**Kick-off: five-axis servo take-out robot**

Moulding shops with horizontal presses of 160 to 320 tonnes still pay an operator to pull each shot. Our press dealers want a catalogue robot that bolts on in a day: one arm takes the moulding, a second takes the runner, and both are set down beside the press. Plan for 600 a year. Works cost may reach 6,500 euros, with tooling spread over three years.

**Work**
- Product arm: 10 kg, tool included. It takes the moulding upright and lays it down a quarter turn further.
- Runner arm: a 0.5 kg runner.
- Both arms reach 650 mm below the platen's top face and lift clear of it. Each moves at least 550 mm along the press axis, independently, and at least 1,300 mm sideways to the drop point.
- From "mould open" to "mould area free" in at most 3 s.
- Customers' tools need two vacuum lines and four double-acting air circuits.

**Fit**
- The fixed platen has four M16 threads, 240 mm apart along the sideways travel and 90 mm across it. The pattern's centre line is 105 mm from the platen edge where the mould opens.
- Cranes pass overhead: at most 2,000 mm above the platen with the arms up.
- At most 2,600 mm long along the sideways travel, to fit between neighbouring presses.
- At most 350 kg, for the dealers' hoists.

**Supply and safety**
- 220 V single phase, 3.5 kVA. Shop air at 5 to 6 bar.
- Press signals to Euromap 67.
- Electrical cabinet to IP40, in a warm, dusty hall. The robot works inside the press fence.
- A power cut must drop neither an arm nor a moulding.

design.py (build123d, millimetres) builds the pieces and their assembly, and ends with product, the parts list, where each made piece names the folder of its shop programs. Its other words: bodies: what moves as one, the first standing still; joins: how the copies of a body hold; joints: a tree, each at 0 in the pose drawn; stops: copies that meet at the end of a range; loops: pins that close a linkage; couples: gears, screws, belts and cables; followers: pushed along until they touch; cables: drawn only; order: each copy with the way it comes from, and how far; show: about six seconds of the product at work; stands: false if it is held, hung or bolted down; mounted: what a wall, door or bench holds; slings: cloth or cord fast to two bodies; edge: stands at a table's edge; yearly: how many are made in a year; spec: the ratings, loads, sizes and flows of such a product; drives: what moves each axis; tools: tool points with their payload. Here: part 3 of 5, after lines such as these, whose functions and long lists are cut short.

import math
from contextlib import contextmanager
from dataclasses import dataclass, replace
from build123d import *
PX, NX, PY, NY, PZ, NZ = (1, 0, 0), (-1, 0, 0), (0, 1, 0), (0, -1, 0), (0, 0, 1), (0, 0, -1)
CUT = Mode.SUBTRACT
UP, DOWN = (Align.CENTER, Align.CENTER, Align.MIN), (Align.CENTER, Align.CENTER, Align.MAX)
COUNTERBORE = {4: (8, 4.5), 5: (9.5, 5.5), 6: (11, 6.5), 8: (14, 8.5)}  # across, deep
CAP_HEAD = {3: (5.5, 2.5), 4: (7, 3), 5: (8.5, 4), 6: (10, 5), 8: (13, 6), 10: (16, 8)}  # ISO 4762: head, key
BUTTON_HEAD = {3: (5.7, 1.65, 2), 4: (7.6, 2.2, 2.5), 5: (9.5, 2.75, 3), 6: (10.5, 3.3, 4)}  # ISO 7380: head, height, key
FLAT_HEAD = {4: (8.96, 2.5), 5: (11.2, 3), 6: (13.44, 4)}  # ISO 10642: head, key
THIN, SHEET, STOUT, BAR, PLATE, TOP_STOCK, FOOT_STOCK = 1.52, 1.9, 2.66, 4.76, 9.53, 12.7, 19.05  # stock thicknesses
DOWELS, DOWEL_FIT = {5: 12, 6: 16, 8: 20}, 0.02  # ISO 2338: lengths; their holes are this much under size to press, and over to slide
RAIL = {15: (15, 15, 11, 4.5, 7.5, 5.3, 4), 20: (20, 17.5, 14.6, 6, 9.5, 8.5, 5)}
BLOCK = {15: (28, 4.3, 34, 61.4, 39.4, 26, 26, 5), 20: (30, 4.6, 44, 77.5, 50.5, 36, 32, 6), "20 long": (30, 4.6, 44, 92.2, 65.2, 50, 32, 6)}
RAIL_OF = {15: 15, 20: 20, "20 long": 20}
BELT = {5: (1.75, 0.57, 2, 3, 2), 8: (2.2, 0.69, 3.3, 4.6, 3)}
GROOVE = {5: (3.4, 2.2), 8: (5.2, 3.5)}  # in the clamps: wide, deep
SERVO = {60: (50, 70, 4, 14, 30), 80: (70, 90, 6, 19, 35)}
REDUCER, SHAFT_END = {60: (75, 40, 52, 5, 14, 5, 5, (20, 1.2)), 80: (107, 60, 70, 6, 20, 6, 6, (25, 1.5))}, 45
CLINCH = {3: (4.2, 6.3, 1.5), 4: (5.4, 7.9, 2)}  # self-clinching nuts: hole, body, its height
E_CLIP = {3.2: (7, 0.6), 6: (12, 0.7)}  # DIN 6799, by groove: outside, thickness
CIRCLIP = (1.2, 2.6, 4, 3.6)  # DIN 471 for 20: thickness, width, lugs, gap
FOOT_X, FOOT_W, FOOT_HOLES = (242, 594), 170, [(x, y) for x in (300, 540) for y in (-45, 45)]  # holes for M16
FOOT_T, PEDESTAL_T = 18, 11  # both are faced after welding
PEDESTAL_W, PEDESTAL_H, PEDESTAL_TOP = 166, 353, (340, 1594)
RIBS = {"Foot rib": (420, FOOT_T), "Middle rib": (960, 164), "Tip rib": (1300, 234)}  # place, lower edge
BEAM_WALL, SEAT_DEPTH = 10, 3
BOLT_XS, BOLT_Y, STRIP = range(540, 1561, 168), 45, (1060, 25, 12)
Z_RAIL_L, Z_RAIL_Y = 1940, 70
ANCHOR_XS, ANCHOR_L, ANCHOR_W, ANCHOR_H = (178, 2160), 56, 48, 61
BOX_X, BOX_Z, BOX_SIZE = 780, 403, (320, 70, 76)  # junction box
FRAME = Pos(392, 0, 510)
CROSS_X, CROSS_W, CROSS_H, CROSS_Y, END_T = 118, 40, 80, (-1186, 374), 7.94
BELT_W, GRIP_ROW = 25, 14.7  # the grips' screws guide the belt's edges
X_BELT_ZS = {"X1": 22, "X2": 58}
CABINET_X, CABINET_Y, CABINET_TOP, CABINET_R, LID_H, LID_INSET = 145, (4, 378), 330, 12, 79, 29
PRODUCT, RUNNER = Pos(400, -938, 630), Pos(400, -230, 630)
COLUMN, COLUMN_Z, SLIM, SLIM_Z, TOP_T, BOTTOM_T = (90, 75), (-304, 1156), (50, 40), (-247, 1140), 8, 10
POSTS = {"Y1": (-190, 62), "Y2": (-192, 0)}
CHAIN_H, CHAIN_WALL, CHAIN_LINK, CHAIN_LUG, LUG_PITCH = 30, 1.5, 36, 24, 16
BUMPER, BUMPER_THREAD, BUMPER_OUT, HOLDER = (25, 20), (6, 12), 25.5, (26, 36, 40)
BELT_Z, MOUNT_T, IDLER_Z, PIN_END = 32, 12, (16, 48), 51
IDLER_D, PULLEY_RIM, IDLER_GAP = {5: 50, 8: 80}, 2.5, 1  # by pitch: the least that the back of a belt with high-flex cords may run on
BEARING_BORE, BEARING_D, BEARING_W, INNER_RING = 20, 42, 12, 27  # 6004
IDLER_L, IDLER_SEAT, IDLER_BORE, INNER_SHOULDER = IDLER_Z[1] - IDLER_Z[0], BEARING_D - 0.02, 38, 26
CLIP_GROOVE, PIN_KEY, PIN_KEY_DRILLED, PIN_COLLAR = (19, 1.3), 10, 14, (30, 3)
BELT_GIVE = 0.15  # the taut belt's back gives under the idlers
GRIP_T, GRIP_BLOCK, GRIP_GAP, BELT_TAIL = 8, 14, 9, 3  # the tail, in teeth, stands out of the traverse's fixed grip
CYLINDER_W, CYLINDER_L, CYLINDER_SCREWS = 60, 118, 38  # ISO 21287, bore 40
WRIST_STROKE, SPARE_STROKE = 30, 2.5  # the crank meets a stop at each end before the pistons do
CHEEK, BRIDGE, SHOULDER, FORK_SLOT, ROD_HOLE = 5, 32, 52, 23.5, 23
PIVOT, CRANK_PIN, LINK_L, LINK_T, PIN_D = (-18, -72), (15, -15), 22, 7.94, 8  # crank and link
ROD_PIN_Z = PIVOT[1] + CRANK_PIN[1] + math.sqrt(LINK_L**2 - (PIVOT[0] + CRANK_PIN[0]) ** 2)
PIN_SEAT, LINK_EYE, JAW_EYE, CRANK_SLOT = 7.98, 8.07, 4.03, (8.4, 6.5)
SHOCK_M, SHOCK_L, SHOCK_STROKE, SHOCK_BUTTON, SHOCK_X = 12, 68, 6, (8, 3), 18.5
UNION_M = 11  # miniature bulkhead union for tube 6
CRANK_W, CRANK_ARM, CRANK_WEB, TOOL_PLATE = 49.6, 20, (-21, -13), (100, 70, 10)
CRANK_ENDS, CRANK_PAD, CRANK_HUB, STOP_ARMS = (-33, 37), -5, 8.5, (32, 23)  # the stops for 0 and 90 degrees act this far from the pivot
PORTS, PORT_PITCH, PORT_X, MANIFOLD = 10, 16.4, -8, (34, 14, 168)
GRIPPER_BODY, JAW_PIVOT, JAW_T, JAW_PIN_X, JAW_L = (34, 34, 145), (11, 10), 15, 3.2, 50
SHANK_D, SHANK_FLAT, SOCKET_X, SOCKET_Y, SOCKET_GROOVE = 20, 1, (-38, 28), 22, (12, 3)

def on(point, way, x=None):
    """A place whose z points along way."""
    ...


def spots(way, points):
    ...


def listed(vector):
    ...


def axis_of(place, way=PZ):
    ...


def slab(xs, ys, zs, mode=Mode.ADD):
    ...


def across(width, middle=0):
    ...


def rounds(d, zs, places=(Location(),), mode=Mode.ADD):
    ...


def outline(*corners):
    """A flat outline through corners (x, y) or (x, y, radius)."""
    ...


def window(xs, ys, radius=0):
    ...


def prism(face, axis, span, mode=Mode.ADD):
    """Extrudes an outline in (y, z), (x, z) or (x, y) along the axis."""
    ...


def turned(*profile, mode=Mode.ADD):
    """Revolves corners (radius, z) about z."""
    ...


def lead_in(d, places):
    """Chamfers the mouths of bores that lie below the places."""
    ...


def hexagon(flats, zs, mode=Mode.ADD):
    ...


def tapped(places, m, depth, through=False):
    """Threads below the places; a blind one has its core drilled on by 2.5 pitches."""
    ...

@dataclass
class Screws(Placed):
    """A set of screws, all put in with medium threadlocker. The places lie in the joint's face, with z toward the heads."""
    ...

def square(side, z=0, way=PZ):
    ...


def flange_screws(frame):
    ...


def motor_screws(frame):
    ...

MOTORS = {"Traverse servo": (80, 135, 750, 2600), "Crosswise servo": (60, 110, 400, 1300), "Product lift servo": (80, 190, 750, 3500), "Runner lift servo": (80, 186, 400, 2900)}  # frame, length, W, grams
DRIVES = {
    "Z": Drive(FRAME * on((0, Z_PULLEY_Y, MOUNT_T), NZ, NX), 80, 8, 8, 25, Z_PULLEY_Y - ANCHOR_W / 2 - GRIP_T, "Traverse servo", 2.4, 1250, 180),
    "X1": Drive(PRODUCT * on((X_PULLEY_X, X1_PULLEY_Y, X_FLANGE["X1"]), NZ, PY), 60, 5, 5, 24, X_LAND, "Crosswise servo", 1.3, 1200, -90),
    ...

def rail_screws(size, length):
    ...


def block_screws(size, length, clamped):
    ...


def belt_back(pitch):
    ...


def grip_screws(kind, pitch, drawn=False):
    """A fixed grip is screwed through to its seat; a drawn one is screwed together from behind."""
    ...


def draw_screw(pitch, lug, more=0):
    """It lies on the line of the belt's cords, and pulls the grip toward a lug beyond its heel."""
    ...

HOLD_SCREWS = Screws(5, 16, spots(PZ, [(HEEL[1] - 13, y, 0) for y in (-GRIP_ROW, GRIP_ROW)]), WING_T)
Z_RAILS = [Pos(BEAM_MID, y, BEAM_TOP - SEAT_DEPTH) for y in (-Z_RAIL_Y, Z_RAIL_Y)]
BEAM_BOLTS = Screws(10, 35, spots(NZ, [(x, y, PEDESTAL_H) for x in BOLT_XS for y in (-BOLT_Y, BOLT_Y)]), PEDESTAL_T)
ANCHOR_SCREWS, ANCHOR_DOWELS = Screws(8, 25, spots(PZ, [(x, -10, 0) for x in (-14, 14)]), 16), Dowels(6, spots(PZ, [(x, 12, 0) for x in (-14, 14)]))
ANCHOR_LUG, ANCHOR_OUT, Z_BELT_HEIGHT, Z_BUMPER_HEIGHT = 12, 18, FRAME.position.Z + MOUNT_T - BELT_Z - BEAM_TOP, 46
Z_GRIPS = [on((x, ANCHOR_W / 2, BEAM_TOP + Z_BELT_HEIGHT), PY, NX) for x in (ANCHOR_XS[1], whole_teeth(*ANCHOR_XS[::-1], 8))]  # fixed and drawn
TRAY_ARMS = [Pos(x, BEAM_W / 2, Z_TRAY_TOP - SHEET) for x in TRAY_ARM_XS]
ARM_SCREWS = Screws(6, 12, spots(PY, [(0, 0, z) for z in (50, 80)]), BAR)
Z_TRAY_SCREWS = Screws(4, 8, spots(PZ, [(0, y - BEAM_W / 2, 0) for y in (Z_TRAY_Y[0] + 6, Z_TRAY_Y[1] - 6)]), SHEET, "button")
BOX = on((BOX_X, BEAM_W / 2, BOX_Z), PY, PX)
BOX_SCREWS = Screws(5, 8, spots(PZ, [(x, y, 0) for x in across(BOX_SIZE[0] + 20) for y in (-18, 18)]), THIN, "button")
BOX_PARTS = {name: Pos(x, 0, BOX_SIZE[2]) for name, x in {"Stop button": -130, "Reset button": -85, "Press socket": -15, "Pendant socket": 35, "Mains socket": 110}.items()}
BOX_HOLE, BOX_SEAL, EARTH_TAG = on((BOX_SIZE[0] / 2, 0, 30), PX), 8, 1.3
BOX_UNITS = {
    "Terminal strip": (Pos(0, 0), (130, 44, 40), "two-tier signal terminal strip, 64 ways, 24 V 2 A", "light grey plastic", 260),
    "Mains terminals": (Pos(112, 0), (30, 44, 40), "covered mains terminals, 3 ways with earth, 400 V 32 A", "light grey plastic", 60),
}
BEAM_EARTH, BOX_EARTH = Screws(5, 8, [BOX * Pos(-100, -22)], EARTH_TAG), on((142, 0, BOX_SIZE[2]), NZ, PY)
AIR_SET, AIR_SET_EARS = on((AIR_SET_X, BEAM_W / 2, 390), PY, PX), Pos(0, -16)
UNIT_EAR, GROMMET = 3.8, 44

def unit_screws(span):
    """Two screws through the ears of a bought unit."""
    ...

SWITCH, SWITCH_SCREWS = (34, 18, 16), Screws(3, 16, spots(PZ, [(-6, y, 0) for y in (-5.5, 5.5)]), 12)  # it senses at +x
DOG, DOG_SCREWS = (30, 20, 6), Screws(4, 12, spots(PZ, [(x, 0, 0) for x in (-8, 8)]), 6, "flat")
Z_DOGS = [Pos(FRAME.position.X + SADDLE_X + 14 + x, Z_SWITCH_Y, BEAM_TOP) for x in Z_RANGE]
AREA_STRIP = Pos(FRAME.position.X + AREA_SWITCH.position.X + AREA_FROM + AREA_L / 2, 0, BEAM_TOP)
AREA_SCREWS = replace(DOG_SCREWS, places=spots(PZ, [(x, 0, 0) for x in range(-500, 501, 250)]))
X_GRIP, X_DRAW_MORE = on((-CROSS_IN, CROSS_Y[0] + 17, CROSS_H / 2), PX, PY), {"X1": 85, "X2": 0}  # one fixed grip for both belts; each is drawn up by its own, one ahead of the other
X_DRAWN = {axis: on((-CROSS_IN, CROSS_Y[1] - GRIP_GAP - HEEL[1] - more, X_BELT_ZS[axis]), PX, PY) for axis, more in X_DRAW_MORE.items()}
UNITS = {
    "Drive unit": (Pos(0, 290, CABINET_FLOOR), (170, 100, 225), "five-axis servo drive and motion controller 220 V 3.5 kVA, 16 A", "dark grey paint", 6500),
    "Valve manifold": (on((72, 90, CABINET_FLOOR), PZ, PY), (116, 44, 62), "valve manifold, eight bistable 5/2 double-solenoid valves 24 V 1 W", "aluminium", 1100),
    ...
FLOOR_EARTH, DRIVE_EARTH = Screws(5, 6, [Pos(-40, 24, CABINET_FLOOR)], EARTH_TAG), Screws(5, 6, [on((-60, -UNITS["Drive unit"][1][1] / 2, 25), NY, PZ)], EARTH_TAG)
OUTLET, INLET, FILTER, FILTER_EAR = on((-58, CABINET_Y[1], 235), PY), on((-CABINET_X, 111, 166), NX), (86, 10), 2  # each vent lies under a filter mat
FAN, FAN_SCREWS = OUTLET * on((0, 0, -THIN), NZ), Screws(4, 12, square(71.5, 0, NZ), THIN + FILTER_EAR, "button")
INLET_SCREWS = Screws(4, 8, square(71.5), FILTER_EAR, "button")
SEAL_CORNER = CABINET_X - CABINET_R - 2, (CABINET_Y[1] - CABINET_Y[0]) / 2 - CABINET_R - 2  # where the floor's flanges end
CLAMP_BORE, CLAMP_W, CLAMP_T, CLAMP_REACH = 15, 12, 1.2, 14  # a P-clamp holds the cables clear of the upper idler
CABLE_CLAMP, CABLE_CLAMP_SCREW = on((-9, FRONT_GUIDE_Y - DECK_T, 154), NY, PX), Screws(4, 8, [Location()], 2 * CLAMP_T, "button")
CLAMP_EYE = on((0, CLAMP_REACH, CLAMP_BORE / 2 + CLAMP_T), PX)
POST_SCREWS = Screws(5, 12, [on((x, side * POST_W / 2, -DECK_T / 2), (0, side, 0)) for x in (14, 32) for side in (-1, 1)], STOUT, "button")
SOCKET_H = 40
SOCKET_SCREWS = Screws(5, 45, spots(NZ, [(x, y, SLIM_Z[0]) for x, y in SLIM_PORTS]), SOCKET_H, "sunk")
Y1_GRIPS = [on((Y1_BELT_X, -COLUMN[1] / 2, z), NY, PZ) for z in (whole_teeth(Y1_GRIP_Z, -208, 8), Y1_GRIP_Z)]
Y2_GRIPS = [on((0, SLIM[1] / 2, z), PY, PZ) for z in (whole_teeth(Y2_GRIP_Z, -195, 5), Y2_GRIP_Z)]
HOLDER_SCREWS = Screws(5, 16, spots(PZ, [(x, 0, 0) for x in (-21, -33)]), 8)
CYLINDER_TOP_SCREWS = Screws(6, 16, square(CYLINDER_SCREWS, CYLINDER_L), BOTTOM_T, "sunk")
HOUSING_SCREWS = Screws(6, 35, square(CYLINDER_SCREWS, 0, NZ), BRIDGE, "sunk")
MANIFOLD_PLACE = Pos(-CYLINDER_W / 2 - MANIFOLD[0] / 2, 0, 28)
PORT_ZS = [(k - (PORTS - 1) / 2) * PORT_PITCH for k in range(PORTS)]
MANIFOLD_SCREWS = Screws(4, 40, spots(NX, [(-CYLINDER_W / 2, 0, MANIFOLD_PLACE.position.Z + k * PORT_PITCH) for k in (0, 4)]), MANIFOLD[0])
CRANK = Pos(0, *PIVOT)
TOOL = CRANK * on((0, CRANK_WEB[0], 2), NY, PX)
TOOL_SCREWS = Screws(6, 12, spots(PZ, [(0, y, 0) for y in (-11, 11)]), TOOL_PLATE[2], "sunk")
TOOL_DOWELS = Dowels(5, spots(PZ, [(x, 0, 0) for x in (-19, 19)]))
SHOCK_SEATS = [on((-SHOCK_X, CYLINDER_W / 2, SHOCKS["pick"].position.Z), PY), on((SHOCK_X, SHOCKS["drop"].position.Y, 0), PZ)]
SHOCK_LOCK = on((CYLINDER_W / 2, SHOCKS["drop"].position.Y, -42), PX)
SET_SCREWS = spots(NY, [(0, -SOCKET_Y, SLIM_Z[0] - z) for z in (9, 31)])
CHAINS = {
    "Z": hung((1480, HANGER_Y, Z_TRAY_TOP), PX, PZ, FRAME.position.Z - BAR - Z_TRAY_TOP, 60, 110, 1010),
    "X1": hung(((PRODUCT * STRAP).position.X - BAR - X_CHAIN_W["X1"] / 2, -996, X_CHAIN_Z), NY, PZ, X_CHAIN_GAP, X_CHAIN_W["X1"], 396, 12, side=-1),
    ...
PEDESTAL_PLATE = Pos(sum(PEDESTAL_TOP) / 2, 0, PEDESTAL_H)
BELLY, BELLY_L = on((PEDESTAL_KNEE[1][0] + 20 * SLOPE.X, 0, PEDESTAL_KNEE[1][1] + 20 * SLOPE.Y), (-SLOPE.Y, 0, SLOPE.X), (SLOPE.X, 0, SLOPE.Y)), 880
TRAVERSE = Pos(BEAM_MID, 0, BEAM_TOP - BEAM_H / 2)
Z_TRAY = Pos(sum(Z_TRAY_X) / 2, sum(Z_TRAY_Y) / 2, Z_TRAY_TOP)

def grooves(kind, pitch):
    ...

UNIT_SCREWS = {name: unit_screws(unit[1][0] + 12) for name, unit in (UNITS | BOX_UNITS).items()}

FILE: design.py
def make_wrist_housing(drilled=True):
    half, bottom = CYLINDER_W / 2, PIVOT[1] - 10
    with BuildPart() as housing:
        prism(outline((-half, 0), (-half, bottom, 10), (half, bottom, 3), (half, 0)), "x", across(CYLINDER_W))
        slab(across(CYLINDER_W - 2 * CHEEK), across(CYLINDER_W), (bottom, -SHOULDER), CUT)
        slab(across(FORK_SLOT), across(CYLINDER_W), (bottom, -BRIDGE), CUT)
        if drilled:
            rounds(ROD_HOLE, (-BRIDGE, 0), mode=CUT)
            rounds(PIN_SEAT, across(CYLINDER_W), [on((0, *PIVOT), PX)], CUT)
            lead_in(PIN_SEAT, [on((half, *PIVOT), PX)])
            HOUSING_SCREWS.clear()
            rounds(COUNTERBORE[6][0], (BRIDGE, SHOULDER), HOUSING_SCREWS.places, CUT)
            for seat, depth in zip(SHOCK_SEATS, (CYLINDER_W, SHOULDER)):
                tapped([seat], SHOCK_M, depth, through=True)
            tapped([SHOCK_LOCK], 5, half - SHOCK_X, through=True)
            spare = spots(PX, [(half, y, z) for y in (-20, 20) for z in (-7, -19)])  # for a sensor bracket
            tapped(spare, 4, 4)
            rounds(7, (-3, 0), [on((half, 0, -13), PX)], CUT)
    return housing.part


def make_wrist_crank(drilled=True):
    (front, back), (pin_y, pin_z), (low, high), hub = CRANK_WEB, CRANK_PIN, CRANK_ENDS, CRANK_HUB
    web = [(hub, hub, 5), (back, hub, 6), (back, high, 2), (front, high, 2), (front, low, 2), (CRANK_PAD, low, 2)]
    with BuildPart() as crank:
        prism(outline(*web, (CRANK_PAD, -hub, 6), (hub, -hub, 5)), "x", across(CRANK_W))
        prism(outline(*web, (CRANK_PAD, pin_z - 8, 6), (pin_y + 8, pin_z - 8, 7), (pin_y + 8, pin_z + 6, 5), (hub, -3, 6)), "x", across(CRANK_ARM))
        slab(across(CRANK_SLOT[0]), (CRANK_SLOT[1], 30), (-30, 30), CUT)
        if drilled:
            rounds(10, across(CRANK_W), [on((0, 0, 0), PX)], CUT)  # two 8 x 10 x 12 wrapped bushes
            rounds(PIN_SEAT, across(CRANK_W), [on((0, *CRANK_PIN), PX)], CUT)
            TOOL_SCREWS.moved(TOOL).within(CRANK).tap()
            TOOL_DOWELS.moved(TOOL).within(CRANK).seat()
    return crank.part


def make_wrist_link():
    with BuildPart() as link:
        with BuildSketch():
            SlotCenterToCenter(LINK_L, 15)
            with GridLocations(LINK_L, 1, 2, 1):
                Circle(LINK_EYE / 2, mode=CUT)
        extrude(amount=LINK_T / 2, both=True)
    return link.part


def make_tool_plate():
    x, y, t = TOOL_PLATE[0] / 2, TOOL_PLATE[1] / 2, TOOL_PLATE[2]
    quarter = [(x, y - 17, 3), (x, y, 8), (x - 18, y, 3), (x - 24, y - 5, 6)]
    half = [(x - 5, y - 22, 6), *quarter, *[(-a, b, r) for a, b, r in quarter[::-1]], (5 - x, y - 22, 6)]
    with BuildPart() as plate:
        prism(outline(*half, *[(-a, -b, r) for a, b, r in half]), "z", (0, t))
        TOOL_SCREWS.clear()
        TOOL_DOWELS.clear(t)
        replace(TOOL_DOWELS, places=[Pos(a, 0) for a in (-38, 38)]).clear(t)  # for the tool's own dowels
        tapped([Pos(a, b, t) for a in (9 - x, x - 9) for b in (9 - y, y - 9)], 6, t, through=True)  # for the tool
        tapped([Pos(a * side, b, t) for a, b in ((28, 0), (22, 16), (22, -16), (12, 0)) for side in (-1, 1)], 5, t, through=True)
    return plate.part


def make_port_bar():
    with BuildPart() as bar:
        Box(*MANIFOLD)
        tapped(spots(NY, [(PORT_X, -MANIFOLD[1] / 2, z) for z in PORT_ZS]), UNION_M, MANIFOLD[1], through=True)
        MANIFOLD_SCREWS.within(MANIFOLD_PLACE).clear()
    return bar.part


def make_gripper_socket(drilled=True):
    wide, deep = SOCKET_GROOVE
    with BuildPart() as socket:
        prism(window(SOCKET_X, across(2 * SOCKET_Y), 2), "z", (-SOCKET_H, 0))
        for x in SOCKET_X:  # a groove across each end
            slab(across(2 * deep, x), across(2 * SOCKET_Y), across(wide, -SOCKET_H / 2), CUT)
        if drilled:
            rounds(SHANK_D, (-SOCKET_H, 0), mode=CUT)
            lead_in(SHANK_D, [on((0, 0, -SOCKET_H), NZ)])
            SOCKET_SCREWS.within(Pos(0, 0, SLIM_Z[0])).clear()
            tapped([Pos(0, 0, -SLIM_Z[0]) * place for place in SET_SCREWS], 6, 14, through=True)
    return socket.part


def make_jaw():
    """About its pivot; the tail reaches in to the piston's pin."""
    middle, pin = 0.1 - JAW_PIVOT[0], JAW_PIN_X - JAW_PIVOT[0]
    with BuildPart() as jaw:
        prism(outline((5.5, 5.5, 5), (middle + 2, 5.5), (middle + 0.6, 2.05), (pin + 3.6, 2.05, 2), (pin + 3.6, -2.05, 2), (middle + 0.6, -2.05), (middle + 2, -5.5), (-3, -5.5, 2.5), (-3, -16, 2.5),
                      (middle, -22), (middle, -JAW_L), (3, -JAW_L, 1), (1, -16, 6), (5.5, -8, 6)), "z", across(JAW_T))
        rounds(5, across(JAW_T), [Pos(middle - 1.9, -y) for y in range(27, JAW_L - 1, 4)], CUT)  # serrations
        rounds(JAW_EYE, across(JAW_T), mode=CUT)
    return jaw.part


# ================================================================ bought parts
def make_screw(head, m, length):
    r, tip = m / 2, min(0.12 * m, 0.6)
    if head == "cap":
        (d, key), top = CAP_HEAD[m], m
        crown = [(r, 0), (d / 2, 0), (d / 2, 0.9 * m), (d / 2 - 0.1 * m, m)]
    elif head == "button":
        d, top, key = BUTTON_HEAD[m]
        crown = [(r, 0), (d / 2, 0), (d / 2, 0.15 * top), (0.45 * d, 0.4 * top), (0.34 * d, 0.8 * top), (0.23 * d, top)]
    else:
        (d, key), top = FLAT_HEAD[m], 0
        crown = [(r, r - d / 2), (d / 2, 0)]
    with BuildPart() as screw:
        turned((0, -length), (r - tip, -length), (r, tip - length), *crown, (0, top))
        hexagon(key, (top - (0.55 * m if head == "cap" else 0.42 * m), top), CUT)
    return screw.part


def make_pin(d, length, tip=None):
    tip = tip or d / 10
    with BuildPart() as pin:
        turned((0, 0), (d / 2 - tip, 0), (d / 2, tip), (d / 2, length - tip), (d / 2 - tip, length), (0, length))
    return pin.part


def make_threaded_pin(m, length, key=0):
    with BuildPart() as pin:
        turned((0, -length), (m / 2 - 0.6, -length), (m / 2, 0.6 - length), (m / 2, 0), (0, 0))
        if key:
            hexagon(key, (-1.3 * key, 0), CUT)
    return pin.part


def make_ring(bore, outside, length):
    with BuildPart() as ring:
        rounds(outside, (0, length))
        rounds(bore, (0, length), mode=CUT)
    return ring.part


def make_slot_nut():
    with BuildPart() as nut:
        Box(20, 13, 5, align=DOWN)
        rounds(5, (-5, 0), mode=CUT)
    return nut.part


def make_outer_ring():
    r, shield, race = BEARING_D / 2, INNER_RING / 2 + 0.07, 17.8
    with BuildPart() as ring:  # with its two shields
        turned((shield, 0.3), (race, 0.3), (race, 0), (r, 0), (r, BEARING_W), (race, BEARING_W), (race, BEARING_W - 0.3), (shield, BEARING_W - 0.3))
    return ring.part


def make_circlip():
    (t, width, lug, gap), r = CIRCLIP, CLIP_GROOVE[0] / 2
    with BuildPart() as clip:
        with BuildSketch():
            with Locations((0, 0.2 * width)):
                Circle(r + 0.8 * width)
            add(window(across(gap + 2 * lug), (-r - lug, 0)))
            Circle(r + lug, mode=Mode.INTERSECT)
            Circle(r, mode=CUT)
            add(window(across(gap), (-2 * r, 0)), mode=CUT)
            with Locations(*[(x, -r - 1.4) for x in across(gap + lug)]):  # for the pliers
                Circle(1, mode=CUT)
        extrude(amount=t)
    return clip.part


def make_e_clip(groove):
    (outside, t), jaw = E_CLIP[groove], 0.42 * groove
    with BuildPart() as clip:
        rounds(outside, (0, t))
        rounds(groove, (0, t), mode=CUT)
        prism(outline((0, -jaw), (groove / 3, -jaw), (1.1 * groove, -1.6 * jaw), (1.1 * groove, 1.6 * jaw), (groove / 3, jaw), (0, jaw)), "z", (0, t), CUT)
    return clip.part


def make_nut(m, flats, height):
    with BuildPart() as nut:
        hexagon(flats, (0, height))
        rounds(m, (0, height), mode=CUT)
    return nut.part


def make_clinch_nut(m):
    shank, body, height = CLINCH[m]
    with BuildPart() as nut:
        turned((m / 2, -0.9), (shank / 2, -0.9), (shank / 2, 0), (body / 2, 0), (body / 2, height), (m / 2, height))
    return nut.part


def make_earth_stud():
    with BuildPart() as pin:
        turned((0, 0), (2.5, 0), (2.5, 9.4), (1.9, 10), (0, 10))
    return pin.part


def rail_section(size, play=0):
    width, h, waist = RAIL[size][:3]
    w, n = width / 2 + play, waist / 2 + play
    side = [(w, -play), (w, h * 0.45 + play), (n, h * 0.58), (n, h * 0.68), (w, h * 0.8 - play), (w, h * 0.95 + play), (w - h * 0.05, h + play)]
    return outline(*side, *[(-y, z) for y, z in side[::-1]])


def make_rail(size, length):
    _, height, _, hole, head, sink, _ = RAIL[size]
    with BuildPart() as rail:
        prism(rail_section(size), "x", across(length))
        rounds(hole, (0, height), rail_screws(size, length).places, CUT)
        rounds(head, (height - sink, height), rail_screws(size, length).places, CUT)
    return rail.part


def make_block(size):
    top, gap, width, length, steel, _, _, deep = BLOCK[size]
    with BuildPart() as block:
        slab(across(steel), across(width), (gap, top))
        slab(across(length), across(width - 1.4), (gap, top - 1.2))  # end caps with wipers
        prism(rail_section(RAIL_OF[size], 0.1), "x", across(length), CUT)
        block_screws(size, 0, 0).tap(deep)
    return block.part


def make_servo(name):
    frame, length, _, _ = MOTORS[name]
    pilot, _, m, shaft, _ = SERVO[frame]
    h, c = frame / 2, frame * 0.165
    body = [(h, c), (h - 1, c + 2), (h * 0.64, h * 0.64), (c + 2, h - 1), (c, h)]
    body = [(x * a - y * b, x * b + y * a) for a, b in ((1, 0), (0, 1), (-1, 0), (0, -1)) for x, y in body]
    with BuildPart() as servo:
        prism(window(across(frame), across(frame), 5), "z", (-8, 0))
        prism(outline(*body), "z", (-length - 12, -8))
        for z in (-length * 0.66, 24 - length):  # seams between stator, end shield and encoder cap
            prism(window(across(2 * frame), across(2 * frame)), "z", (z - 1, z), CUT)
            prism(outline(*[(0.98 * x, 0.98 * y) for x, y in body]), "z", (z - 1, z))
        rounds(frame / 14, (-2, 0), square(frame * 0.5, -length - 12, NZ), CUT)  # the cap's screws
        rounds(pilot, (0, 3))
        for turn in (0, 90, 180, 270):  # flutes
            with Locations(*[Rot(0, 0, turn) * Pos(h, y, -length * 0.36) for y in (-c / 2, c / 2)]):
                Box(2, 3, length * 0.5, mode=CUT)
        slab((-11, 11), (h - 2, h + 11), (-length * 0.62, -length * 0.62 + 34))  # plug for power and brake
        slab((-11, 11), (h - 8, h + 11), (-length - 4, 22 - length))  # plug for the encoder
        rounds(frame * 0.55, (20 - length, -12), mode=CUT)
        rounds(shaft + 0.1, (-12, 3), mode=CUT)
        motor_screws(frame).clear()
    return servo.part


def make_rotor(name):
    frame, length, _, _ = MOTORS[name]
    _, _, _, shaft, reach = SERVO[frame]
    with BuildPart() as rotor:
        rounds(frame * 0.55 - 0.6, (20.1 - length, -12.1))
        rounds(shaft, (-12.1, reach))
        slab((0, shaft / 2 + 2), across(REDUCER[frame][5]), (8, reach))  # key
    return rotor.part


def make_reducer(frame):
    length, pilot, _, _, shaft, _, _, _ = REDUCER[frame]
    adapter = SERVO[frame][4] + 4 - length
    with BuildPart() as case:
        prism(window(across(frame), across(frame), frame / 10), "z", (-15, 0))
        rounds(frame - 4, (adapter, -15))
        prism(window(across(frame), across(frame), 5), "z", (-length, adapter))
        rounds(pilot, (0, 3))
        rounds(shaft + 4.1, (-16, 3), mode=CUT)
        rounds(frame * 0.7, (adapter + 8, -16), mode=CUT)
        rounds(12.1, (adapter - 1, adapter + 8), mode=CUT)
        rounds(frame * 0.5, (-length, adapter - 1), mode=CUT)
        rounds(SERVO[frame][0], (-length, 3.5 - length), mode=CUT)
        flange_screws(frame).tap(13)
        motor_screws(frame).moved(Pos(0, 0, -length)).tap(15)
    return case.part


def make_reducer_input(frame):
    length = REDUCER[frame][0]
    _, _, _, shaft, reach = SERVO[frame]
    adapter = reach + 4 - length
    with BuildPart() as sun:
        rounds(frame * 0.5 - 2, (7 - length, adapter - 1.1))
        rounds(12, (adapter - 1.1, adapter + 8.1))
        rounds(18, (adapter + 8.1, adapter + 12))
        rounds(shaft, (-length, reach - length), mode=CUT)
        slab((0, shaft / 2 + 2.2), across(REDUCER[frame][5]), (-length, reach - length), CUT)
    return sun.part


PULLEY_Z, KEY_Z = (5, 46.2), (SHAFT_END - 27.5, SHAFT_END - 2.5)


def make_reducer_output(frame):
    length, _, _, _, shaft, key, m, _ = REDUCER[frame]
    with BuildPart() as carrier:
        rounds(frame * 0.7 - 1, (SERVO[frame][4] + 16.2 - length, -16.1))
        rounds(shaft + 4, (-16.1, PULLEY_Z[0]))
        rounds(shaft, (PULLEY_Z[0], SHAFT_END))
        slab((shaft / 2 - key * 0.58, shaft), across(key), KEY_Z, CUT)
        rounds(m, (SHAFT_END - 2.5 * m, SHAFT_END), mode=CUT)
    return carrier.part


def make_key(frame):
    shaft, key = REDUCER[frame][4:6]
    with BuildPart() as part:
        slab(across(key, shaft / 2 - key * 0.08), across(key), KEY_Z)
    return part.part


def make_pulley(axis):
    drive = DRIVES[axis]
    shaft, key, _, (washer, _) = REDUCER[drive.frame][4:]
    r, (wide, deep) = drive.crown, GROOVE[drive.pitch]
    face = across(BELT_W + 0.4, BELT_Z)
    with BuildPart() as pulley:
        rounds(2 * r, face)
        with Locations((0, 0, BELT_Z)):
            with PolarLocations(r, drive.teeth):
                Box(2 * deep, wide * 0.85, face[1] - face[0], mode=CUT)
        for zs in ((face[0] - 1.5, face[0]), (face[1], face[1] + 1.5)):
            rounds(2 * (r + PULLEY_RIM), zs)
        rounds(shaft + 12, (PULLEY_Z[0], face[0]))
        rounds(shaft, PULLEY_Z, mode=CUT)
        slab((0, shaft / 2 + key * 0.42 + 0.2), across(key), PULLEY_Z, CUT)
        rounds(washer + 3, (SHAFT_END + 0.5, PULLEY_Z[1]), mode=CUT)
    return pulley.part


BELT_GRIPS = {"Z": Z_GRIPS, "Y1": [PRODUCT * grip for grip in Y1_GRIPS], "Y2": [RUNNER * grip for grip in Y2_GRIPS],
              **{axis: [FRAME * X_GRIP * Pos(0, z - CROSS_H / 2), FRAME * X_DRAWN[axis]] for axis, z in X_BELT_ZS.items()}}  # fixed and drawn


def make_belt(axis):
    """The straight run, from the middle of its fixed grip; z = 0 is the land."""
    pitch, (fixed, drawn) = DRIVES[axis].pitch, BELT_GRIPS[axis]
    back, _, high, root, tip = BELT[pitch]
    first = grooves("double" if axis in X_BELT_ZS else "single", pitch)[0] - BELT_TAIL * pitch * (axis == "Z")
    teeth = range(first, round((drawn.position - fixed.position).length) + grooves("single", pitch)[-1] + 1, pitch)
    ends = teeth[0] - root / 2 - 0.3, teeth[-1] + root / 2 + 0.3
    line = [(middle + x / 2, z) for middle in teeth for x, z in ((-root, 0), (-tip, -high), (tip, -high), (root, 0))]
    with BuildPart() as belt:
        prism(Face(Wire.make_polygon([(ends[0], back), (ends[0], 0), *line, (ends[1], 0), (ends[1], back)])), "y", across(BELT_W))
    return belt.part


def make_belt_loop(axis):
    """The bight that the idlers lift off the straight run."""
    drive = DRIVES[axis]
    t, (x, y), r = BELT[drive.pitch][0], drive.idler, IDLER_D[drive.pitch] / 2
    wrap = 90 - math.degrees(math.atan2(y, x) + math.acos((drive.crown + t + r) / math.hypot(x, y)))  # round an idler, and round half of the pulley
    with BuildPart() as loop:
        with BuildSketch(Plane.XY.offset(BELT_Z)):
            with BuildLine():
                for on_pulley, on_idler in ((drive.crown, r + t), (drive.crown + t, r)):
                    Line(CenterArc((0, 0), on_pulley, 90, -wrap) @ 1, CenterArc((x, y), on_idler, 270, -wrap) @ 1)
                Line((0, drive.crown), (0, drive.crown + t))
                Line((x, y - r), (x, y - r - t))
            make_face()
            add(window((0, 2 * x), (y - 2 * r, y - r + BELT_GIVE + 0.05)), mode=CUT)
            mirror(about=Plane.YZ)
        extrude(amount=BELT_W / 2, both=True)
    return loop.part


def make_chain(axis):
    chain = CHAINS[axis]
    r, w = chain.radius, chain.width

    def band(inset, more):
        a, b = r - inset, r - CHAIN_H + inset
        with BuildSketch(mode=Mode.PRIVATE) as shape:
            with BuildLine():
                Polyline((0, -a), (-chain.fixed - more, -a), (-chain.fixed - more, -b), (0, -b))
                Polyline((0, a), (-chain.moving - more, a), (-chain.moving - more, b), (0, b))
                ThreePointArc((0, -a), (a, 0), (0, a))
                ThreePointArc((0, -b), (b, 0), (0, b))
            make_face()
        return shape.sketch.face()

    middle = r - CHAIN_H / 2
    count = round(math.pi * middle / CHAIN_LINK)
    links = [Rot(0, 0, (k + 0.5) * 180 / count - 90) * Pos(middle, 0) for k in range(count)]
    links += [Pos(-(k + 0.5) * CHAIN_LINK, side * middle) * Rot(0, 0, 90) for side, run in ((-1, chain.fixed), (1, chain.moving)) for k in range(int(run // CHAIN_LINK))]
    with BuildPart() as part:
        prism(band(0, 0), "z", across(w))
        prism(band(CHAIN_WALL, 1), "z", across(w - 2 * CHAIN_WALL), CUT)
        with Locations(*links):  # between the cross bars
            Box(CHAIN_H + 4, CHAIN_LINK * 0.55, w - 14, mode=CUT)
        slab((-chain.fixed - CHAIN_LUG, -chain.fixed), (-r, CHAIN_WALL - r), across(w))
        if chain.side:
            slab((-chain.moving - CHAIN_LUG, -chain.moving), (r - CHAIN_H, r), (chain.side * (w / 2 - CHAIN_WALL), chain.side * w / 2))
        else:
            slab((-chain.moving - CHAIN_LUG, -chain.moving), (r - CHAIN_WALL, r), across(w))
        for screws in chain.screws:
            screws.within(chain.place).clear()
    return part.part


def make_bumper():
    with BuildPart() as bumper:
        turned((0, -7.5), (3, -7.5), (3, 0), (BUMPER[0] / 2, 0), (BUMPER[0] / 2, BUMPER[1], 5), (0, BUMPER[1]))
    return bumper.part


def make_switch():
    with BuildPart() as switch:
        Box(*SWITCH, align=UP)
        chamfer(switch.edges().filter_by(Axis.X), 1)
        slab(across(8, SWITCH_SCREWS.places[0].position.X), across(SWITCH[1]), (SWITCH_SCREWS.clamped, SWITCH[2]), CUT)  # the heads lie below its top
        SWITCH_SCREWS.clear()
    return switch.part


def make_unit(name):
    """A cased unit with two screw ears."""
    length, width, height = (UNITS | BOX_UNITS)[name][1]
    with BuildPart() as unit:
        Box(length, width, height, align=UP)
        slab(across(length + 22), across(min(width, 24)), (0, UNIT_EAR))
        UNIT_SCREWS[name].clear()
        if name == "Drive unit":  # fins behind; a power and an encoder socket for each axis on top
            with Locations(*[(x, width / 2, height / 2) for x in range(-72, 73, 12)]):
                Box(7, 40, height, mode=CUT)
            with Locations(*[(x, y, height) for x in range(-64, 65, 32) for y in (-36, -12)]):
                Box(22, 12, 8, align=UP)
            DRIVE_EARTH.tap(DRIVE_EARTH.depth)
        elif name == "Terminal strip":  # two tiers on each side
            with Locations(*[(4 * k - 62, side * y, z) for k in range(32) for side in (-1, 1) for y, z in ((20, height - 4), (10, height + 6))]):
                Box(3, 10, 24, mode=CUT)
        elif name == "Valve manifold":
            with Locations(*[((k - 3) * length / 8, 0, height) for k in range(7)]):
                Box(1.5, width, 80, mode=CUT)
        else:  # steps for the terminals
            with Locations(*[(x, 0, height) for x in across(length)]):
                Box(length * 0.3, width, height * 0.5, mode=CUT)
    return unit.part


def make_earth_tag():
    with BuildPart() as tag:
        rounds(10, (0, EARTH_TAG))
        slab((0, 18), across(5), (0, EARTH_TAG))
        slab((10, 18), across(5), (0, 4))
        rounds(5.3, (0, EARTH_TAG), mode=CUT)
    return tag.part

def make_cable_clamp():
    with BuildPart() as clamp:
        slab(across(CLAMP_W), (-5, CLAMP_REACH), (0, CABLE_CLAMP_SCREW.clamped))
        rounds(CLAMP_BORE + 2 * CLAMP_T, across(CLAMP_W), [CLAMP_EYE])
        rounds(CLAMP_BORE, across(CLAMP_W), [CLAMP_EYE], CUT)
        CABLE_CLAMP_SCREW.clear()
    return clamp.part


def make_fan():
    with BuildPart() as fan:
        prism(window(across(80), across(80), 4), "z", (0, 25))
        rounds(76, (0, 25), mode=CUT)
        rounds(32, (0, 24))
        with PolarLocations(26, 7):
            Box(26, 17, 1.5, rotation=(35, 0, 0), align=(Align.CENTER, Align.MIN, Align.MIN))
        slab((-60, 60), (-60, 60), (-10, 0), CUT)
        FAN_SCREWS.tap(12)
    return fan.part


def make_gauge():
    with BuildPart() as gauge:
        prism(window(across(32), (-24, 17), 2), "z", (0, 14))
        slab(across(27), across(27), (-26, 0))
        for y in (-14, 14):  # spring catches
            slab(across(10), across(1, y * 0.98), (-6, -THIN))
        slab(across(25), (-8, 13), (12.5, 14), CUT)
        rounds(4, (14, 15), [Pos(x, -16) for x in (-8, 0, 8)])
    return gauge.part


# Round parts for one panel hole: thread, head, its height, length behind the panel, neck
PANEL_PARTS = {"Mains socket": (20, 28, 16, 18, 0), "Press socket": (20, 26, 12, 18, 0), "Pendant socket": (20, 26, 12, 18, 0), "Stop button": (22, 40, 30, 48, 28),
               "Reset button": (22, 29, 12, 40, 0), "Regulator": (16, 26, 26, 40, 18), "Pilot lamp": (12, 16, 4, 20, 0)}


def make_panel_part(name):
    hole, head, high, behind, neck = PANEL_PARTS[name]
    with BuildPart() as part:
        front = [(neck / 2, 0), (neck / 2, high / 2), (head / 2, high / 2)] if neck else [(head / 2, 0)]
        turned((0, -behind), (hole / 2, -behind), (hole / 2, 0), *front, (head / 2, high, head / 8), (0, high))
    return part.part


def make_grommet(t):
    r = GROMMET / 2
    with BuildPart() as grommet:  # its insert is pierced for each line, and seals and grips it
        turned((0, -t), (r - 3, -t), (r - 3, -t - 2), (r + 3, -t - 2), (r + 3, -t), (r, -t), (r, 0), (r + 3, 0), (r + 3, 2), (r - 3, 2), (r - 3, 0), (0, 0))
    return grommet.part


def make_vent_filter():
    side, height = FILTER
    with BuildPart() as vent_filter:
        prism(window(across(side), across(side), 4), "z", (0, height))
        with Locations(*[(0, 8 * k, height) for k in range(-3, 4)]):  # louvres over the mat
            Box(side - 14, 4, 8, mode=CUT)
        rounds(10, (FILTER_EAR, height), INLET_SCREWS.places, CUT)
        INLET_SCREWS.clear()
    return vent_filter.part


def make_slot_plug():
    with BuildPart() as plug:
        prism(window(across(20), across(7), 3), "z", (-THIN, 0))
        for zs in ((-THIN - 1, -THIN), (0, 1)):
            prism(window(across(22), across(9), 4), "z", zs)
    return plug.part


def make_floor_seal():
    side = CABINET_X - THIN - SEAL_CORNER[0]
    with BuildPart() as seal:
        prism(outline((0, 0), (side, 0), (side, side, CABINET_R - THIN), (0, side)), "z", (0, 32))
    return seal.part


def make_box_seal():
    with BuildPart() as seal:
        Box(BOX_SEAL, BOX_SEAL, BOX_SIZE[2] - THIN, align=UP)
        fillet(seal.faces().sort_by(Axis.Z)[-1].edges(), THIN + 0.1)
    return seal.part


def make_air_set():
    upright = [on((0, 0, 32), NY)]
    with BuildPart() as unit:
        slab(across(70), across(12, AIR_SET_EARS.position.Y), (0, UNIT_EAR))
        slab(across(44), across(44), (UNIT_EAR, 54))
        rounds(34, (22, 72), upright)  # regulator knob
        rounds(40, (-120, -22), upright)  # filter bowl
        rounds(10, (-145, -120), upright)  # drain
        rounds(38, (54, 74))  # gauge
        slab((-75, -37), across(40), (12, 52))  # hand valve: it vents the robot, and takes a padlock
        rounds(28, (20, 42), [Pos(-56, 0) * upright[0]])
        rounds(16, (-88, 35), [on((0, 0, 32), PX)])  # G1/4 fittings
        unit_screws(58).moved(AIR_SET_EARS).clear()
    return unit.part


CYLINDER_PORTS, PORT_THREAD = spots(PY, [(0, CYLINDER_W / 2, z) for z in (14, CYLINDER_L - 14)]), (9.73, 6, 0.907)  # G1/8: diameter, length, pitch
PISTON_ZS = (10, 62)


def make_wrist_cylinder():
    with BuildPart() as barrel:
        prism(window(across(CYLINDER_W), across(CYLINDER_W), 4), "z", (0, CYLINDER_L))
        with Locations(*[(x, -CYLINDER_W / 2, CYLINDER_L / 2 - 9) for x in (-14, 14)]):  # grooves for the reed switches
            Box(5, 7, CYLINDER_L - 18, mode=CUT)
        for z in PISTON_ZS:
            rounds(40, (z - SPARE_STROKE, z + 12 + WRIST_STROKE + SPARE_STROKE), mode=CUT)
        rounds(16.1, (0, PISTON_ZS[1]), mode=CUT)
        rounds(10, (-5, 0), [on((CYLINDER_W / 2, 0, 70), PX)], CUT)  # a spare port, plugged
        rounds(PORT_THREAD[0], (-PORT_THREAD[1] - 2, 0), CYLINDER_PORTS, CUT)
        for screws in (CYLINDER_TOP_SCREWS, HOUSING_SCREWS, MANIFOLD_SCREWS):
            screws.tap(screws.depth)
    return barrel.part


CLEVIS_TOP = ROD_PIN_Z + 32


def make_wrist_piston():
    with BuildPart() as piston:
        rounds(16, (CLEVIS_TOP, PISTON_ZS[1]))
        rounds(8, (CLEVIS_TOP - 14, CLEVIS_TOP))
        for z in PISTON_ZS:
            rounds(39.9, (z, z + 12))
    return piston.part


def make_clevis():
    with BuildPart() as clevis:  # DIN 71752, 8 x 16
        prism(outline((-8, -10, 6), (8, -10, 6), (8, 22), (-8, 22)), "x", across(16))
        rounds(14, (22, 32))
        slab(across(8.2), across(16), (-10, 16), CUT)
        rounds(8, (16, 32), mode=CUT)
        rounds(PIN_D, across(16), [on((0, 0, 0), PX)], CUT)
    return clevis.part


def make_headed_pin(d, grip, groove):
    r, head, start = d / 2 - 0.02, d / 2 + 1.5, grip + 0.1
    end = start + E_CLIP[groove][1] + 0.05
    with BuildPart() as pin:
        turned((0, -d / 4), (head, -d / 4), (head, 0), (r, 0), (r, start), (groove / 2, start), (groove / 2, end), (r, end), (r, end + 1.2), (r - 0.4, end + 1.6), (0, end + 1.6))
    return pin.part


SHOCK_PISTON = (-26, -20)


def make_shock_absorber():
    """Its nose, at z = 0, is a fixed stop."""
    with BuildPart() as shock:
        rounds(SHOCK_M, (-SHOCK_L, 0))
        rounds(SHOCK_BUTTON[0] + 0.2, (-SHOCK_BUTTON[1] - 0.5, 0), mode=CUT)
        rounds(4.1, (SHOCK_PISTON[0], 0), mode=CUT)
        rounds(8, (SHOCK_PISTON[0], SHOCK_PISTON[1] + SHOCK_STROKE), mode=CUT)
        slab(across(1.5), across(SHOCK_M), (-SHOCK_L, 2 - SHOCK_L), CUT)  # for a screwdriver
    return shock.part


def make_shock_plunger():
    with BuildPart() as plunger:
        rounds(SHOCK_BUTTON[0], (-SHOCK_BUTTON[1], 0))
        rounds(4, (SHOCK_PISTON[1], 0))
        rounds(7.9, SHOCK_PISTON)
    return plunger.part


def make_speed_controller():
    with BuildPart() as valve:
        rounds(PORT_THREAD[0], (-PORT_THREAD[1], 0))
        hexagon(13, (0, 5))
        rounds(14, (5, 24))
        rounds(8, (24, 32))  # needle
        rounds(11, (-22, 0), [on((0, 0, 14), PX)])  # for the tube
        rounds(8, (0, 16), [on((0, 0, 14), PX)])  # for the pilot line
    return valve.part


def make_union():
    with BuildPart() as union:
        rounds(UNION_M, (-MANIFOLD[1] - 8, 0))
        hexagon(14, (0, 6))
        rounds(12, (6, 18))
        rounds(13.5, (19, 22))
        rounds(9, (18, 19))
        rounds(6, (-MANIFOLD[1] - 8, 22), mode=CUT)
    return union.part


GRIPPER_PORTS = spots(NX, [(-GRIPPER_BODY[0] / 2, 0, z) for z in (62, 110)])
GRIPPER_PISTON_ZS = (66, 100)
JAW_PINS = spots(PY, [(side * JAW_PIVOT[0], -GRIPPER_BODY[1] / 2, JAW_PIVOT[1]) for side in (-1, 1)])


def make_gripper_body():
    w, d, h = GRIPPER_BODY
    with BuildPart() as body:
        prism(window(across(w), across(d), 3), "z", (0, h))
        rounds(SHANK_D - 0.03, (h, h + SOCKET_H - 4))
        slab(across(SHANK_D), (-SHANK_D / 2, SHANK_FLAT - SHANK_D / 2), (h, h + SOCKET_H), CUT)  # the set screws square it by this flat
        slab(across(w), across(JAW_T + 0.2), (0, 22), CUT)
        slab(across(13), across(24), (0, 32), CUT)
        rounds(8.1, (32, GRIPPER_PISTON_ZS[1]), mode=CUT)
        for z in GRIPPER_PISTON_ZS:
            rounds(25, (z - 4, z + 8.2), mode=CUT)
        rounds(4, (0, d), JAW_PINS, CUT)
        rounds(5.5, (-3.5, 0), spots(NY, [(x, -d / 2, 66) for x in (-6, 6)]), CUT)
        rounds(3, (-3, 0), spots(NY, [(x, -d / 2, z) for x in (-12, 12) for z in (26, 40, 88, 104)]) + spots(PX, [(w / 2, 0, z) for z in (78, 110)]), CUT)
        with Locations(*[(x, -d / 2, 104) for x in (-6, 6)]):  # grooves for the sprue sensor
            Box(3, 4, 56, mode=CUT)
        rounds(10, (0, 12), GRIPPER_PORTS)
    return body.part


def make_gripper_piston():
    z = JAW_PIVOT[1]
    with BuildPart() as piston:
        for low in GRIPPER_PISTON_ZS:
            rounds(24.9, (low, low + 8))
        rounds(8, (31, GRIPPER_PISTON_ZS[1]))
        slab(across(12), across(23), (z - 4, 31))
        slab(across(12), across(JAW_T + 0.6), (z - 4, 23), CUT)
        rounds(4, across(20), spots(PY, [(x, 0, z) for x in (-JAW_PIN_X, JAW_PIN_X)]))
    return piston.part


# ================================================================ build sheet: every copy, the body that carries it, and its step
PLACES, PIECES, BODIES, JOINS, JOINTS, COUPLES, STEPS = {}, {}, {"base": []}, [], [], [], [[]]
WHITE, ALLOY, BLACK = "white paint", "aluminium", "black paint"


def fit(piece, body, *places):
    """Enters copies of a piece, and gives their names."""
    known = PLACES.setdefault(piece, [])
    names = [f"{piece}-{len(known) + k + 1}" for k in range(len(places))]
    known += places
    BODIES.setdefault(body, []).extend(names)
    return names


def put(names, way=None, travel=60, **how):
    STEPS[-1].append({"put": names, **({"from": list(way), "travel": travel} if way else how)})
    return names


def join(kind, first, *others):
    JOINS.extend([first, other, kind] for other in others)


@contextmanager
def bench(name, way=None, travel=60, **how):
    """What is built aside, and then fitted as one."""
    STEPS.append([])
    yield
    steps = STEPS.pop()
    STEPS[-1].append({"group": name, "steps": steps})
    put(["@" + name], way, travel, **how)


def screw_name(head, m, length):
    return {"button": "Button screw", "flat": "Countersunk screw"}.get(head, "Cap screw") + f" M{m}x{length}"


def screw(body, *sets, below=False):
    for screws in sets:
        name = screw_name(screws.head, screws.m, screws.length)
        PIECES[name] = {"bought": {"button": "ISO7380", "flat": "ISO10642"}.get(screws.head, "ISO4762") + f" M{screws.m}x{screws.length}"}
        for way in dict.fromkeys(tuple(axis_of(place)) for place in screws.places):
            places = [place * Pos(0, 0, screws.grip) for place in screws.places if tuple(axis_of(place)) == way]
            if below:  # brought up from under the frame
                put(fit(name, body, *places), path=[listed(Vector(way) * (screws.length + 20)), [0, 0, -150]])
            else:
                put(fit(name, body, *places), way, screws.length + 10)


def mount(piece, body, places, screws=None, way=PZ, travel=60):
    """Sets copies down, along way as each of them lies, and screws them on."""
    names = [put(fit(piece, body, place), axis_of(place, way), travel)[0] for place in places]
    if screws:
        screw(body, screws.moved(*places))
    return names


def clinch(sheet, body, screws, t):
    """Presses nuts into a sheet, from behind."""
    join("press", sheet, *mount(f"Clinch nut M{screws.m}", body, [place * Pos(0, 0, -t) * Rot(180, 0, 0) for place in screws.places], travel=10))


def dowel(seat, body, dowels):
    length = DOWELS[dowels.d]
    name = f"Dowel {dowels.d}x{length}"
    PIECES[name] = {"bought": f"ISO2338 {dowels.d}x{length}"}
    join("press", seat, *mount(name, body, [place * Pos(0, 0, -length / 2) for place in dowels.places], travel=length))


def earth_screws(body, screws):
    """Earth tags, on faces that are masked from the coating."""
    mount("Earth tag", body, screws.places, travel=20)
    screw(body, screws)


def earth_stud(sheet, body, place):
    join("press", sheet, *mount("Earth stud", body, [place], way=NZ, travel=15))
    mount("Earth tag", body, [place * Pos(0, 0, THIN)], travel=15)
    mount("Nut M5", body, [place * Pos(0, 0, THIN + EARTH_TAG)], travel=15)


def joint(name, kind, parent, body, place, way=PZ, **more):
    JOINTS.append({"name": name, "type": kind, "on": parent, "moves": body, "at": listed(place.position), "axis": axis_of(place, way), **more})


def gearing(axis, body):
    """Reducer, pulley and idlers on their plate."""
    drive = DRIVES[axis]
    place, out, frame, wheel = drive.place, axis_of(drive.place), drive.frame, f"{axis} pulley"
    m, (_, washer) = REDUCER[frame][6:]
    reducer = f"Reducer {frame} i{drive.ratio}"
    case, sun, shaft = put([*fit(reducer, body, place), *fit(reducer + " input", f"{axis} rotor", place * Rot(0, 0, drive.plugs)), *fit(reducer + " output", wheel, place)], axis_of(place, NZ), 70)
    screw(body, flange_screws(frame).moved(place))
    put(fit(f"Key {frame}", wheel, place), path=[axis_of(place, (5, 0, 0)), axis_of(place, (0, 0, 60))])
    pulley, = put(fit(PULLEYS[axis], wheel, place), out)
    end = place * Pos(0, 0, SHAFT_END + 0.5)
    put(fit(f"Large washer M{m}", wheel, end), out, 20)
    screw(wheel, Screws(m, 12, [end], washer, "button"))
    joint(wheel, "hinge", body, wheel, place)
    joint(f"{axis} rotor", "hinge", body, f"{axis} rotor", place)
    for k, pin in enumerate(drive.pins, 1):
        wheel, seat = f"{axis} idler {k}", place * pin * Pos(0, 0, IDLER_Z[0] - MOUNT_T)
        axle, = put(fit("Idler pin", body, place * pin), out)
        with bench(wheel, out):
            roller, = put(fit({5: "Idler", 8: "Large idler"}[drive.pitch], wheel, seat))
            for z, way in ((0, NZ), (IDLER_L - BEARING_W, PZ)):
                if z:
                    mount("Bearing spacer", body, [seat * Pos(0, 0, BEARING_W)], travel=30)
                outer, _ = put([*fit("Bearing outer ring", wheel, seat * Pos(0, 0, z)), *fit("Bearing inner ring", body, seat * Pos(0, 0, z))], axis_of(place, way), 15)
                join("press", roller, outer)
        join("snap", axle, *mount("Circlip 20", body, [seat * Pos(0, 0, IDLER_L)], travel=15))
        joint(wheel, "hinge", body, wheel, seat)
        COUPLES.append({"follows": wheel, "drive": axis, "between": [roller, f"{axis} belt-1"], "friction": True})
    COUPLES.append({"follows": f"{axis} pulley", "drive": wheel, "between": [pulley, roller], "belt": f"{axis} belt loop-1", "crossed": True})
    COUPLES.append({"follows": f"{axis} rotor", "drive": f"{axis} pulley", "ratio": drive.ratio, "between": [sun, shaft], "unit": True})


def servo(axis, body, travel=50):
    drive = DRIVES[axis]
    SERVOS[axis] = put([*fit(drive.motor, body, drive.motor_place), *fit(drive.motor + " rotor", f"{axis} rotor", drive.motor_place)], axis_of(drive.place, NZ), travel)
    screw(body, motor_screws(drive.frame).moved(drive.motor_place))


def belt_ends(axes, body, lug):
    """Lays each belt between the fixed grip and one that is drawn up toward its lug, and then screwed down."""
    pitch = DRIVES[axes[0]].pitch
    plate, tension = {5: ("Fine toothed plate", "Fine tension block"), 8: ("Coarse toothed plate", "Tension block")}[pitch]
    kind, seat, clamp, fixed = ("double", "Double toothed plate", "Double clamp block", FRAME * X_GRIP) if axes[1:] else ("single", plate, "Clamp block", BELT_GRIPS[axes[0]][0])
    mount(seat, body, [fixed], travel=10)
    for axis in axes:
        start, drawn = BELT_GRIPS[axis]
        way = {"path": [[12, 0, 0], [0, 75, 0], [0, 0, -150]]} if axis == "X1" else {"way": axis_of(drawn), "travel": 10}  # this one comes up behind the chain hanger
        with bench(f"{axis} tension grip", **way):
            put(fit(plate, body, drawn))
            mount(tension, body, [drawn])
            screw(body, grip_screws("single", pitch, drawn=True).moved(drawn))
        put(fit(f"{axis} belt", body, start * Pos(0, 0, GRIP_T)), in_place="threaded")
        put(fit(f"{axis} belt loop", CARRIERS[axis], DRIVES[axis].place), in_place="threaded")
    mount(clamp, body, [fixed * Pos(0, 0, belt_back(pitch))], travel=10)
    screw(body, grip_screws(kind, pitch).moved(fixed))
    for axis in axes:
        drawn, more = BELT_GRIPS[axis][1], X_DRAW_MORE.get(axis, 0)
        drawing = draw_screw(pitch, lug, more).moved(drawn)
        put(fit("Lock nut M6", body, drawing.places[0] * Pos(0, 0, -GRIP_GAP - more)), axis_of(drawn), 20)
        screw(body, drawing)
        screw(body, HOLD_SCREWS.moved(drawn), below=bool(axes[1:]))


def rails(piece, size, length, body, places):
    mount(piece, body, places, rail_screws(size, length))


def bumpers(names, body, frame, holders):
    places = [frame * holder for holder in holders]
    mount("Bumper holder", body, places, HOLDER_SCREWS)
    for name, place in zip(names, places):
        mount(name, body, [place * on((0, 0, BUMPER_OUT), PX)], travel=15)


def anchor(name, place, inner):
    dowel("Traverse beam-1", "base", ANCHOR_DOWELS.moved(place))
    mount(name, "base", [place], ANCHOR_SCREWS)
    mount("Bumper", "base", [place * on((inner[0] * ANCHOR_L / 2, 8, Z_BUMPER_HEIGHT), inner)], travel=15)


def panel(name, body, place):
    """A round part in a panel hole, and the ring nut behind it."""
    hole = PANEL_PARTS[name][0]
    mount(name, body, [place])
    mount(f"Ring nut M{hole}", body, [place * Pos(0, 0, -THIN - 4)], way=NZ, travel=52)


def post(axis, frame, body):
    with bench(f"{axis} post", PZ):
        sheet, = put(fit("Chain post", body, frame * Pos(*POSTS[axis])))
        for screws in [CHAINS[axis].screws[0]] + [CHAINS["X2"].screws[1]] * (axis == "Y2"):
            clinch(sheet, body, screws, STOUT)
    screw(body, POST_SCREWS.moved(frame * Pos(*POSTS[axis])))


def cap(name, body, place, screws):
    mount("Washer M4", body, screws.moved(place).places, travel=10)
    mount(name, body, [place], screws, travel=100)


# Belts and pulleys have no guards: the robot works over the press, inside its fence
SERVOS, PULLEYS = {}, {axis: f"Pulley {drive.teeth} teeth" for axis, drive in DRIVES.items()}
CARRIERS = {"Z": "traverse", "X1": "product carriage", "X2": "runner carriage", "Y1": "product carriage", "Y2": "runner carriage"}


def build_base(body="base"):
    foot, = put(fit("Foot", body, Pos(sum(FOOT_X) / 2, 0, 0)))
    sides = put(fit("Pedestal side", body, *[on((0, y, 0), NY, PX) for y in (PLATE - PEDESTAL_W / 2, PEDESTAL_W / 2)]), PZ, 100)
    ribs = [put(fit(name, body, on((x, 0, PEDESTAL_H - PEDESTAL_T), PX, PY)), PZ, 350)[0] for name, (x, _) in RIBS.items()]
    top, = put(fit("Pedestal top", body, PEDESTAL_PLATE), PZ)
    belly, = put(fit("Belly plate", body, BELLY), axis_of(BELLY, NZ), 30)
    for side in sides:
        join("weld", side, foot, top, belly, *ribs)
    join("weld", top, *ribs)
    join("weld", foot, ribs[0])
    put(fit("Traverse beam", body, TRAVERSE), PZ)
    put(fit("Nut strip", body, *[Pos(sum(BOLT_XS) / len(BOLT_XS), y, PEDESTAL_H + BEAM_WALL) for y in (-BOLT_Y, BOLT_Y)]), NX, 1500)
    screw(body, BEAM_BOLTS)
    rails("Traverse rail", 20, Z_RAIL_L, body, Z_RAILS)
    mount("Dog", body, Z_DOGS, DOG_SCREWS)
    mount("Area strip", body, [AREA_STRIP], AREA_SCREWS)
    mount("Tray arm", body, TRAY_ARMS, ARM_SCREWS, PY)
    with bench("traverse tray", PZ):
        clinch(*put(fit("Traverse tray", body, Z_TRAY)), body, CHAINS["Z"].screws[0], SHEET)
    screw(body, Z_TRAY_SCREWS.moved(*TRAY_ARMS))
    mount("Air set", body, [AIR_SET], unit_screws(58).moved(AIR_SET_EARS))
    for name, unit in BOX_UNITS.items():
        mount(name, body, [BOX * unit[0]], UNIT_SCREWS[name])
    earth_screws(body, BEAM_EARTH)
    with bench("junction box", PY, 100):
        box, = put(fit("Junction box", body, BOX))
        earth_stud(box, body, BOX * BOX_EARTH)
        corners = [across(size - 2 * THIN - BOX_SEAL) for size in BOX_SIZE[:2]]
        join("glue", box, *mount("Box seal", body, [BOX * Pos(x, y) for x in corners[0] for y in corners[1]], way=NZ, travel=80))
        for name, place in BOX_PARTS.items():
            panel(name, body, BOX * place)
        mount("Grommet", body, [BOX * BOX_HOLE], travel=10)
    screw(body, BOX_SCREWS.moved(BOX))
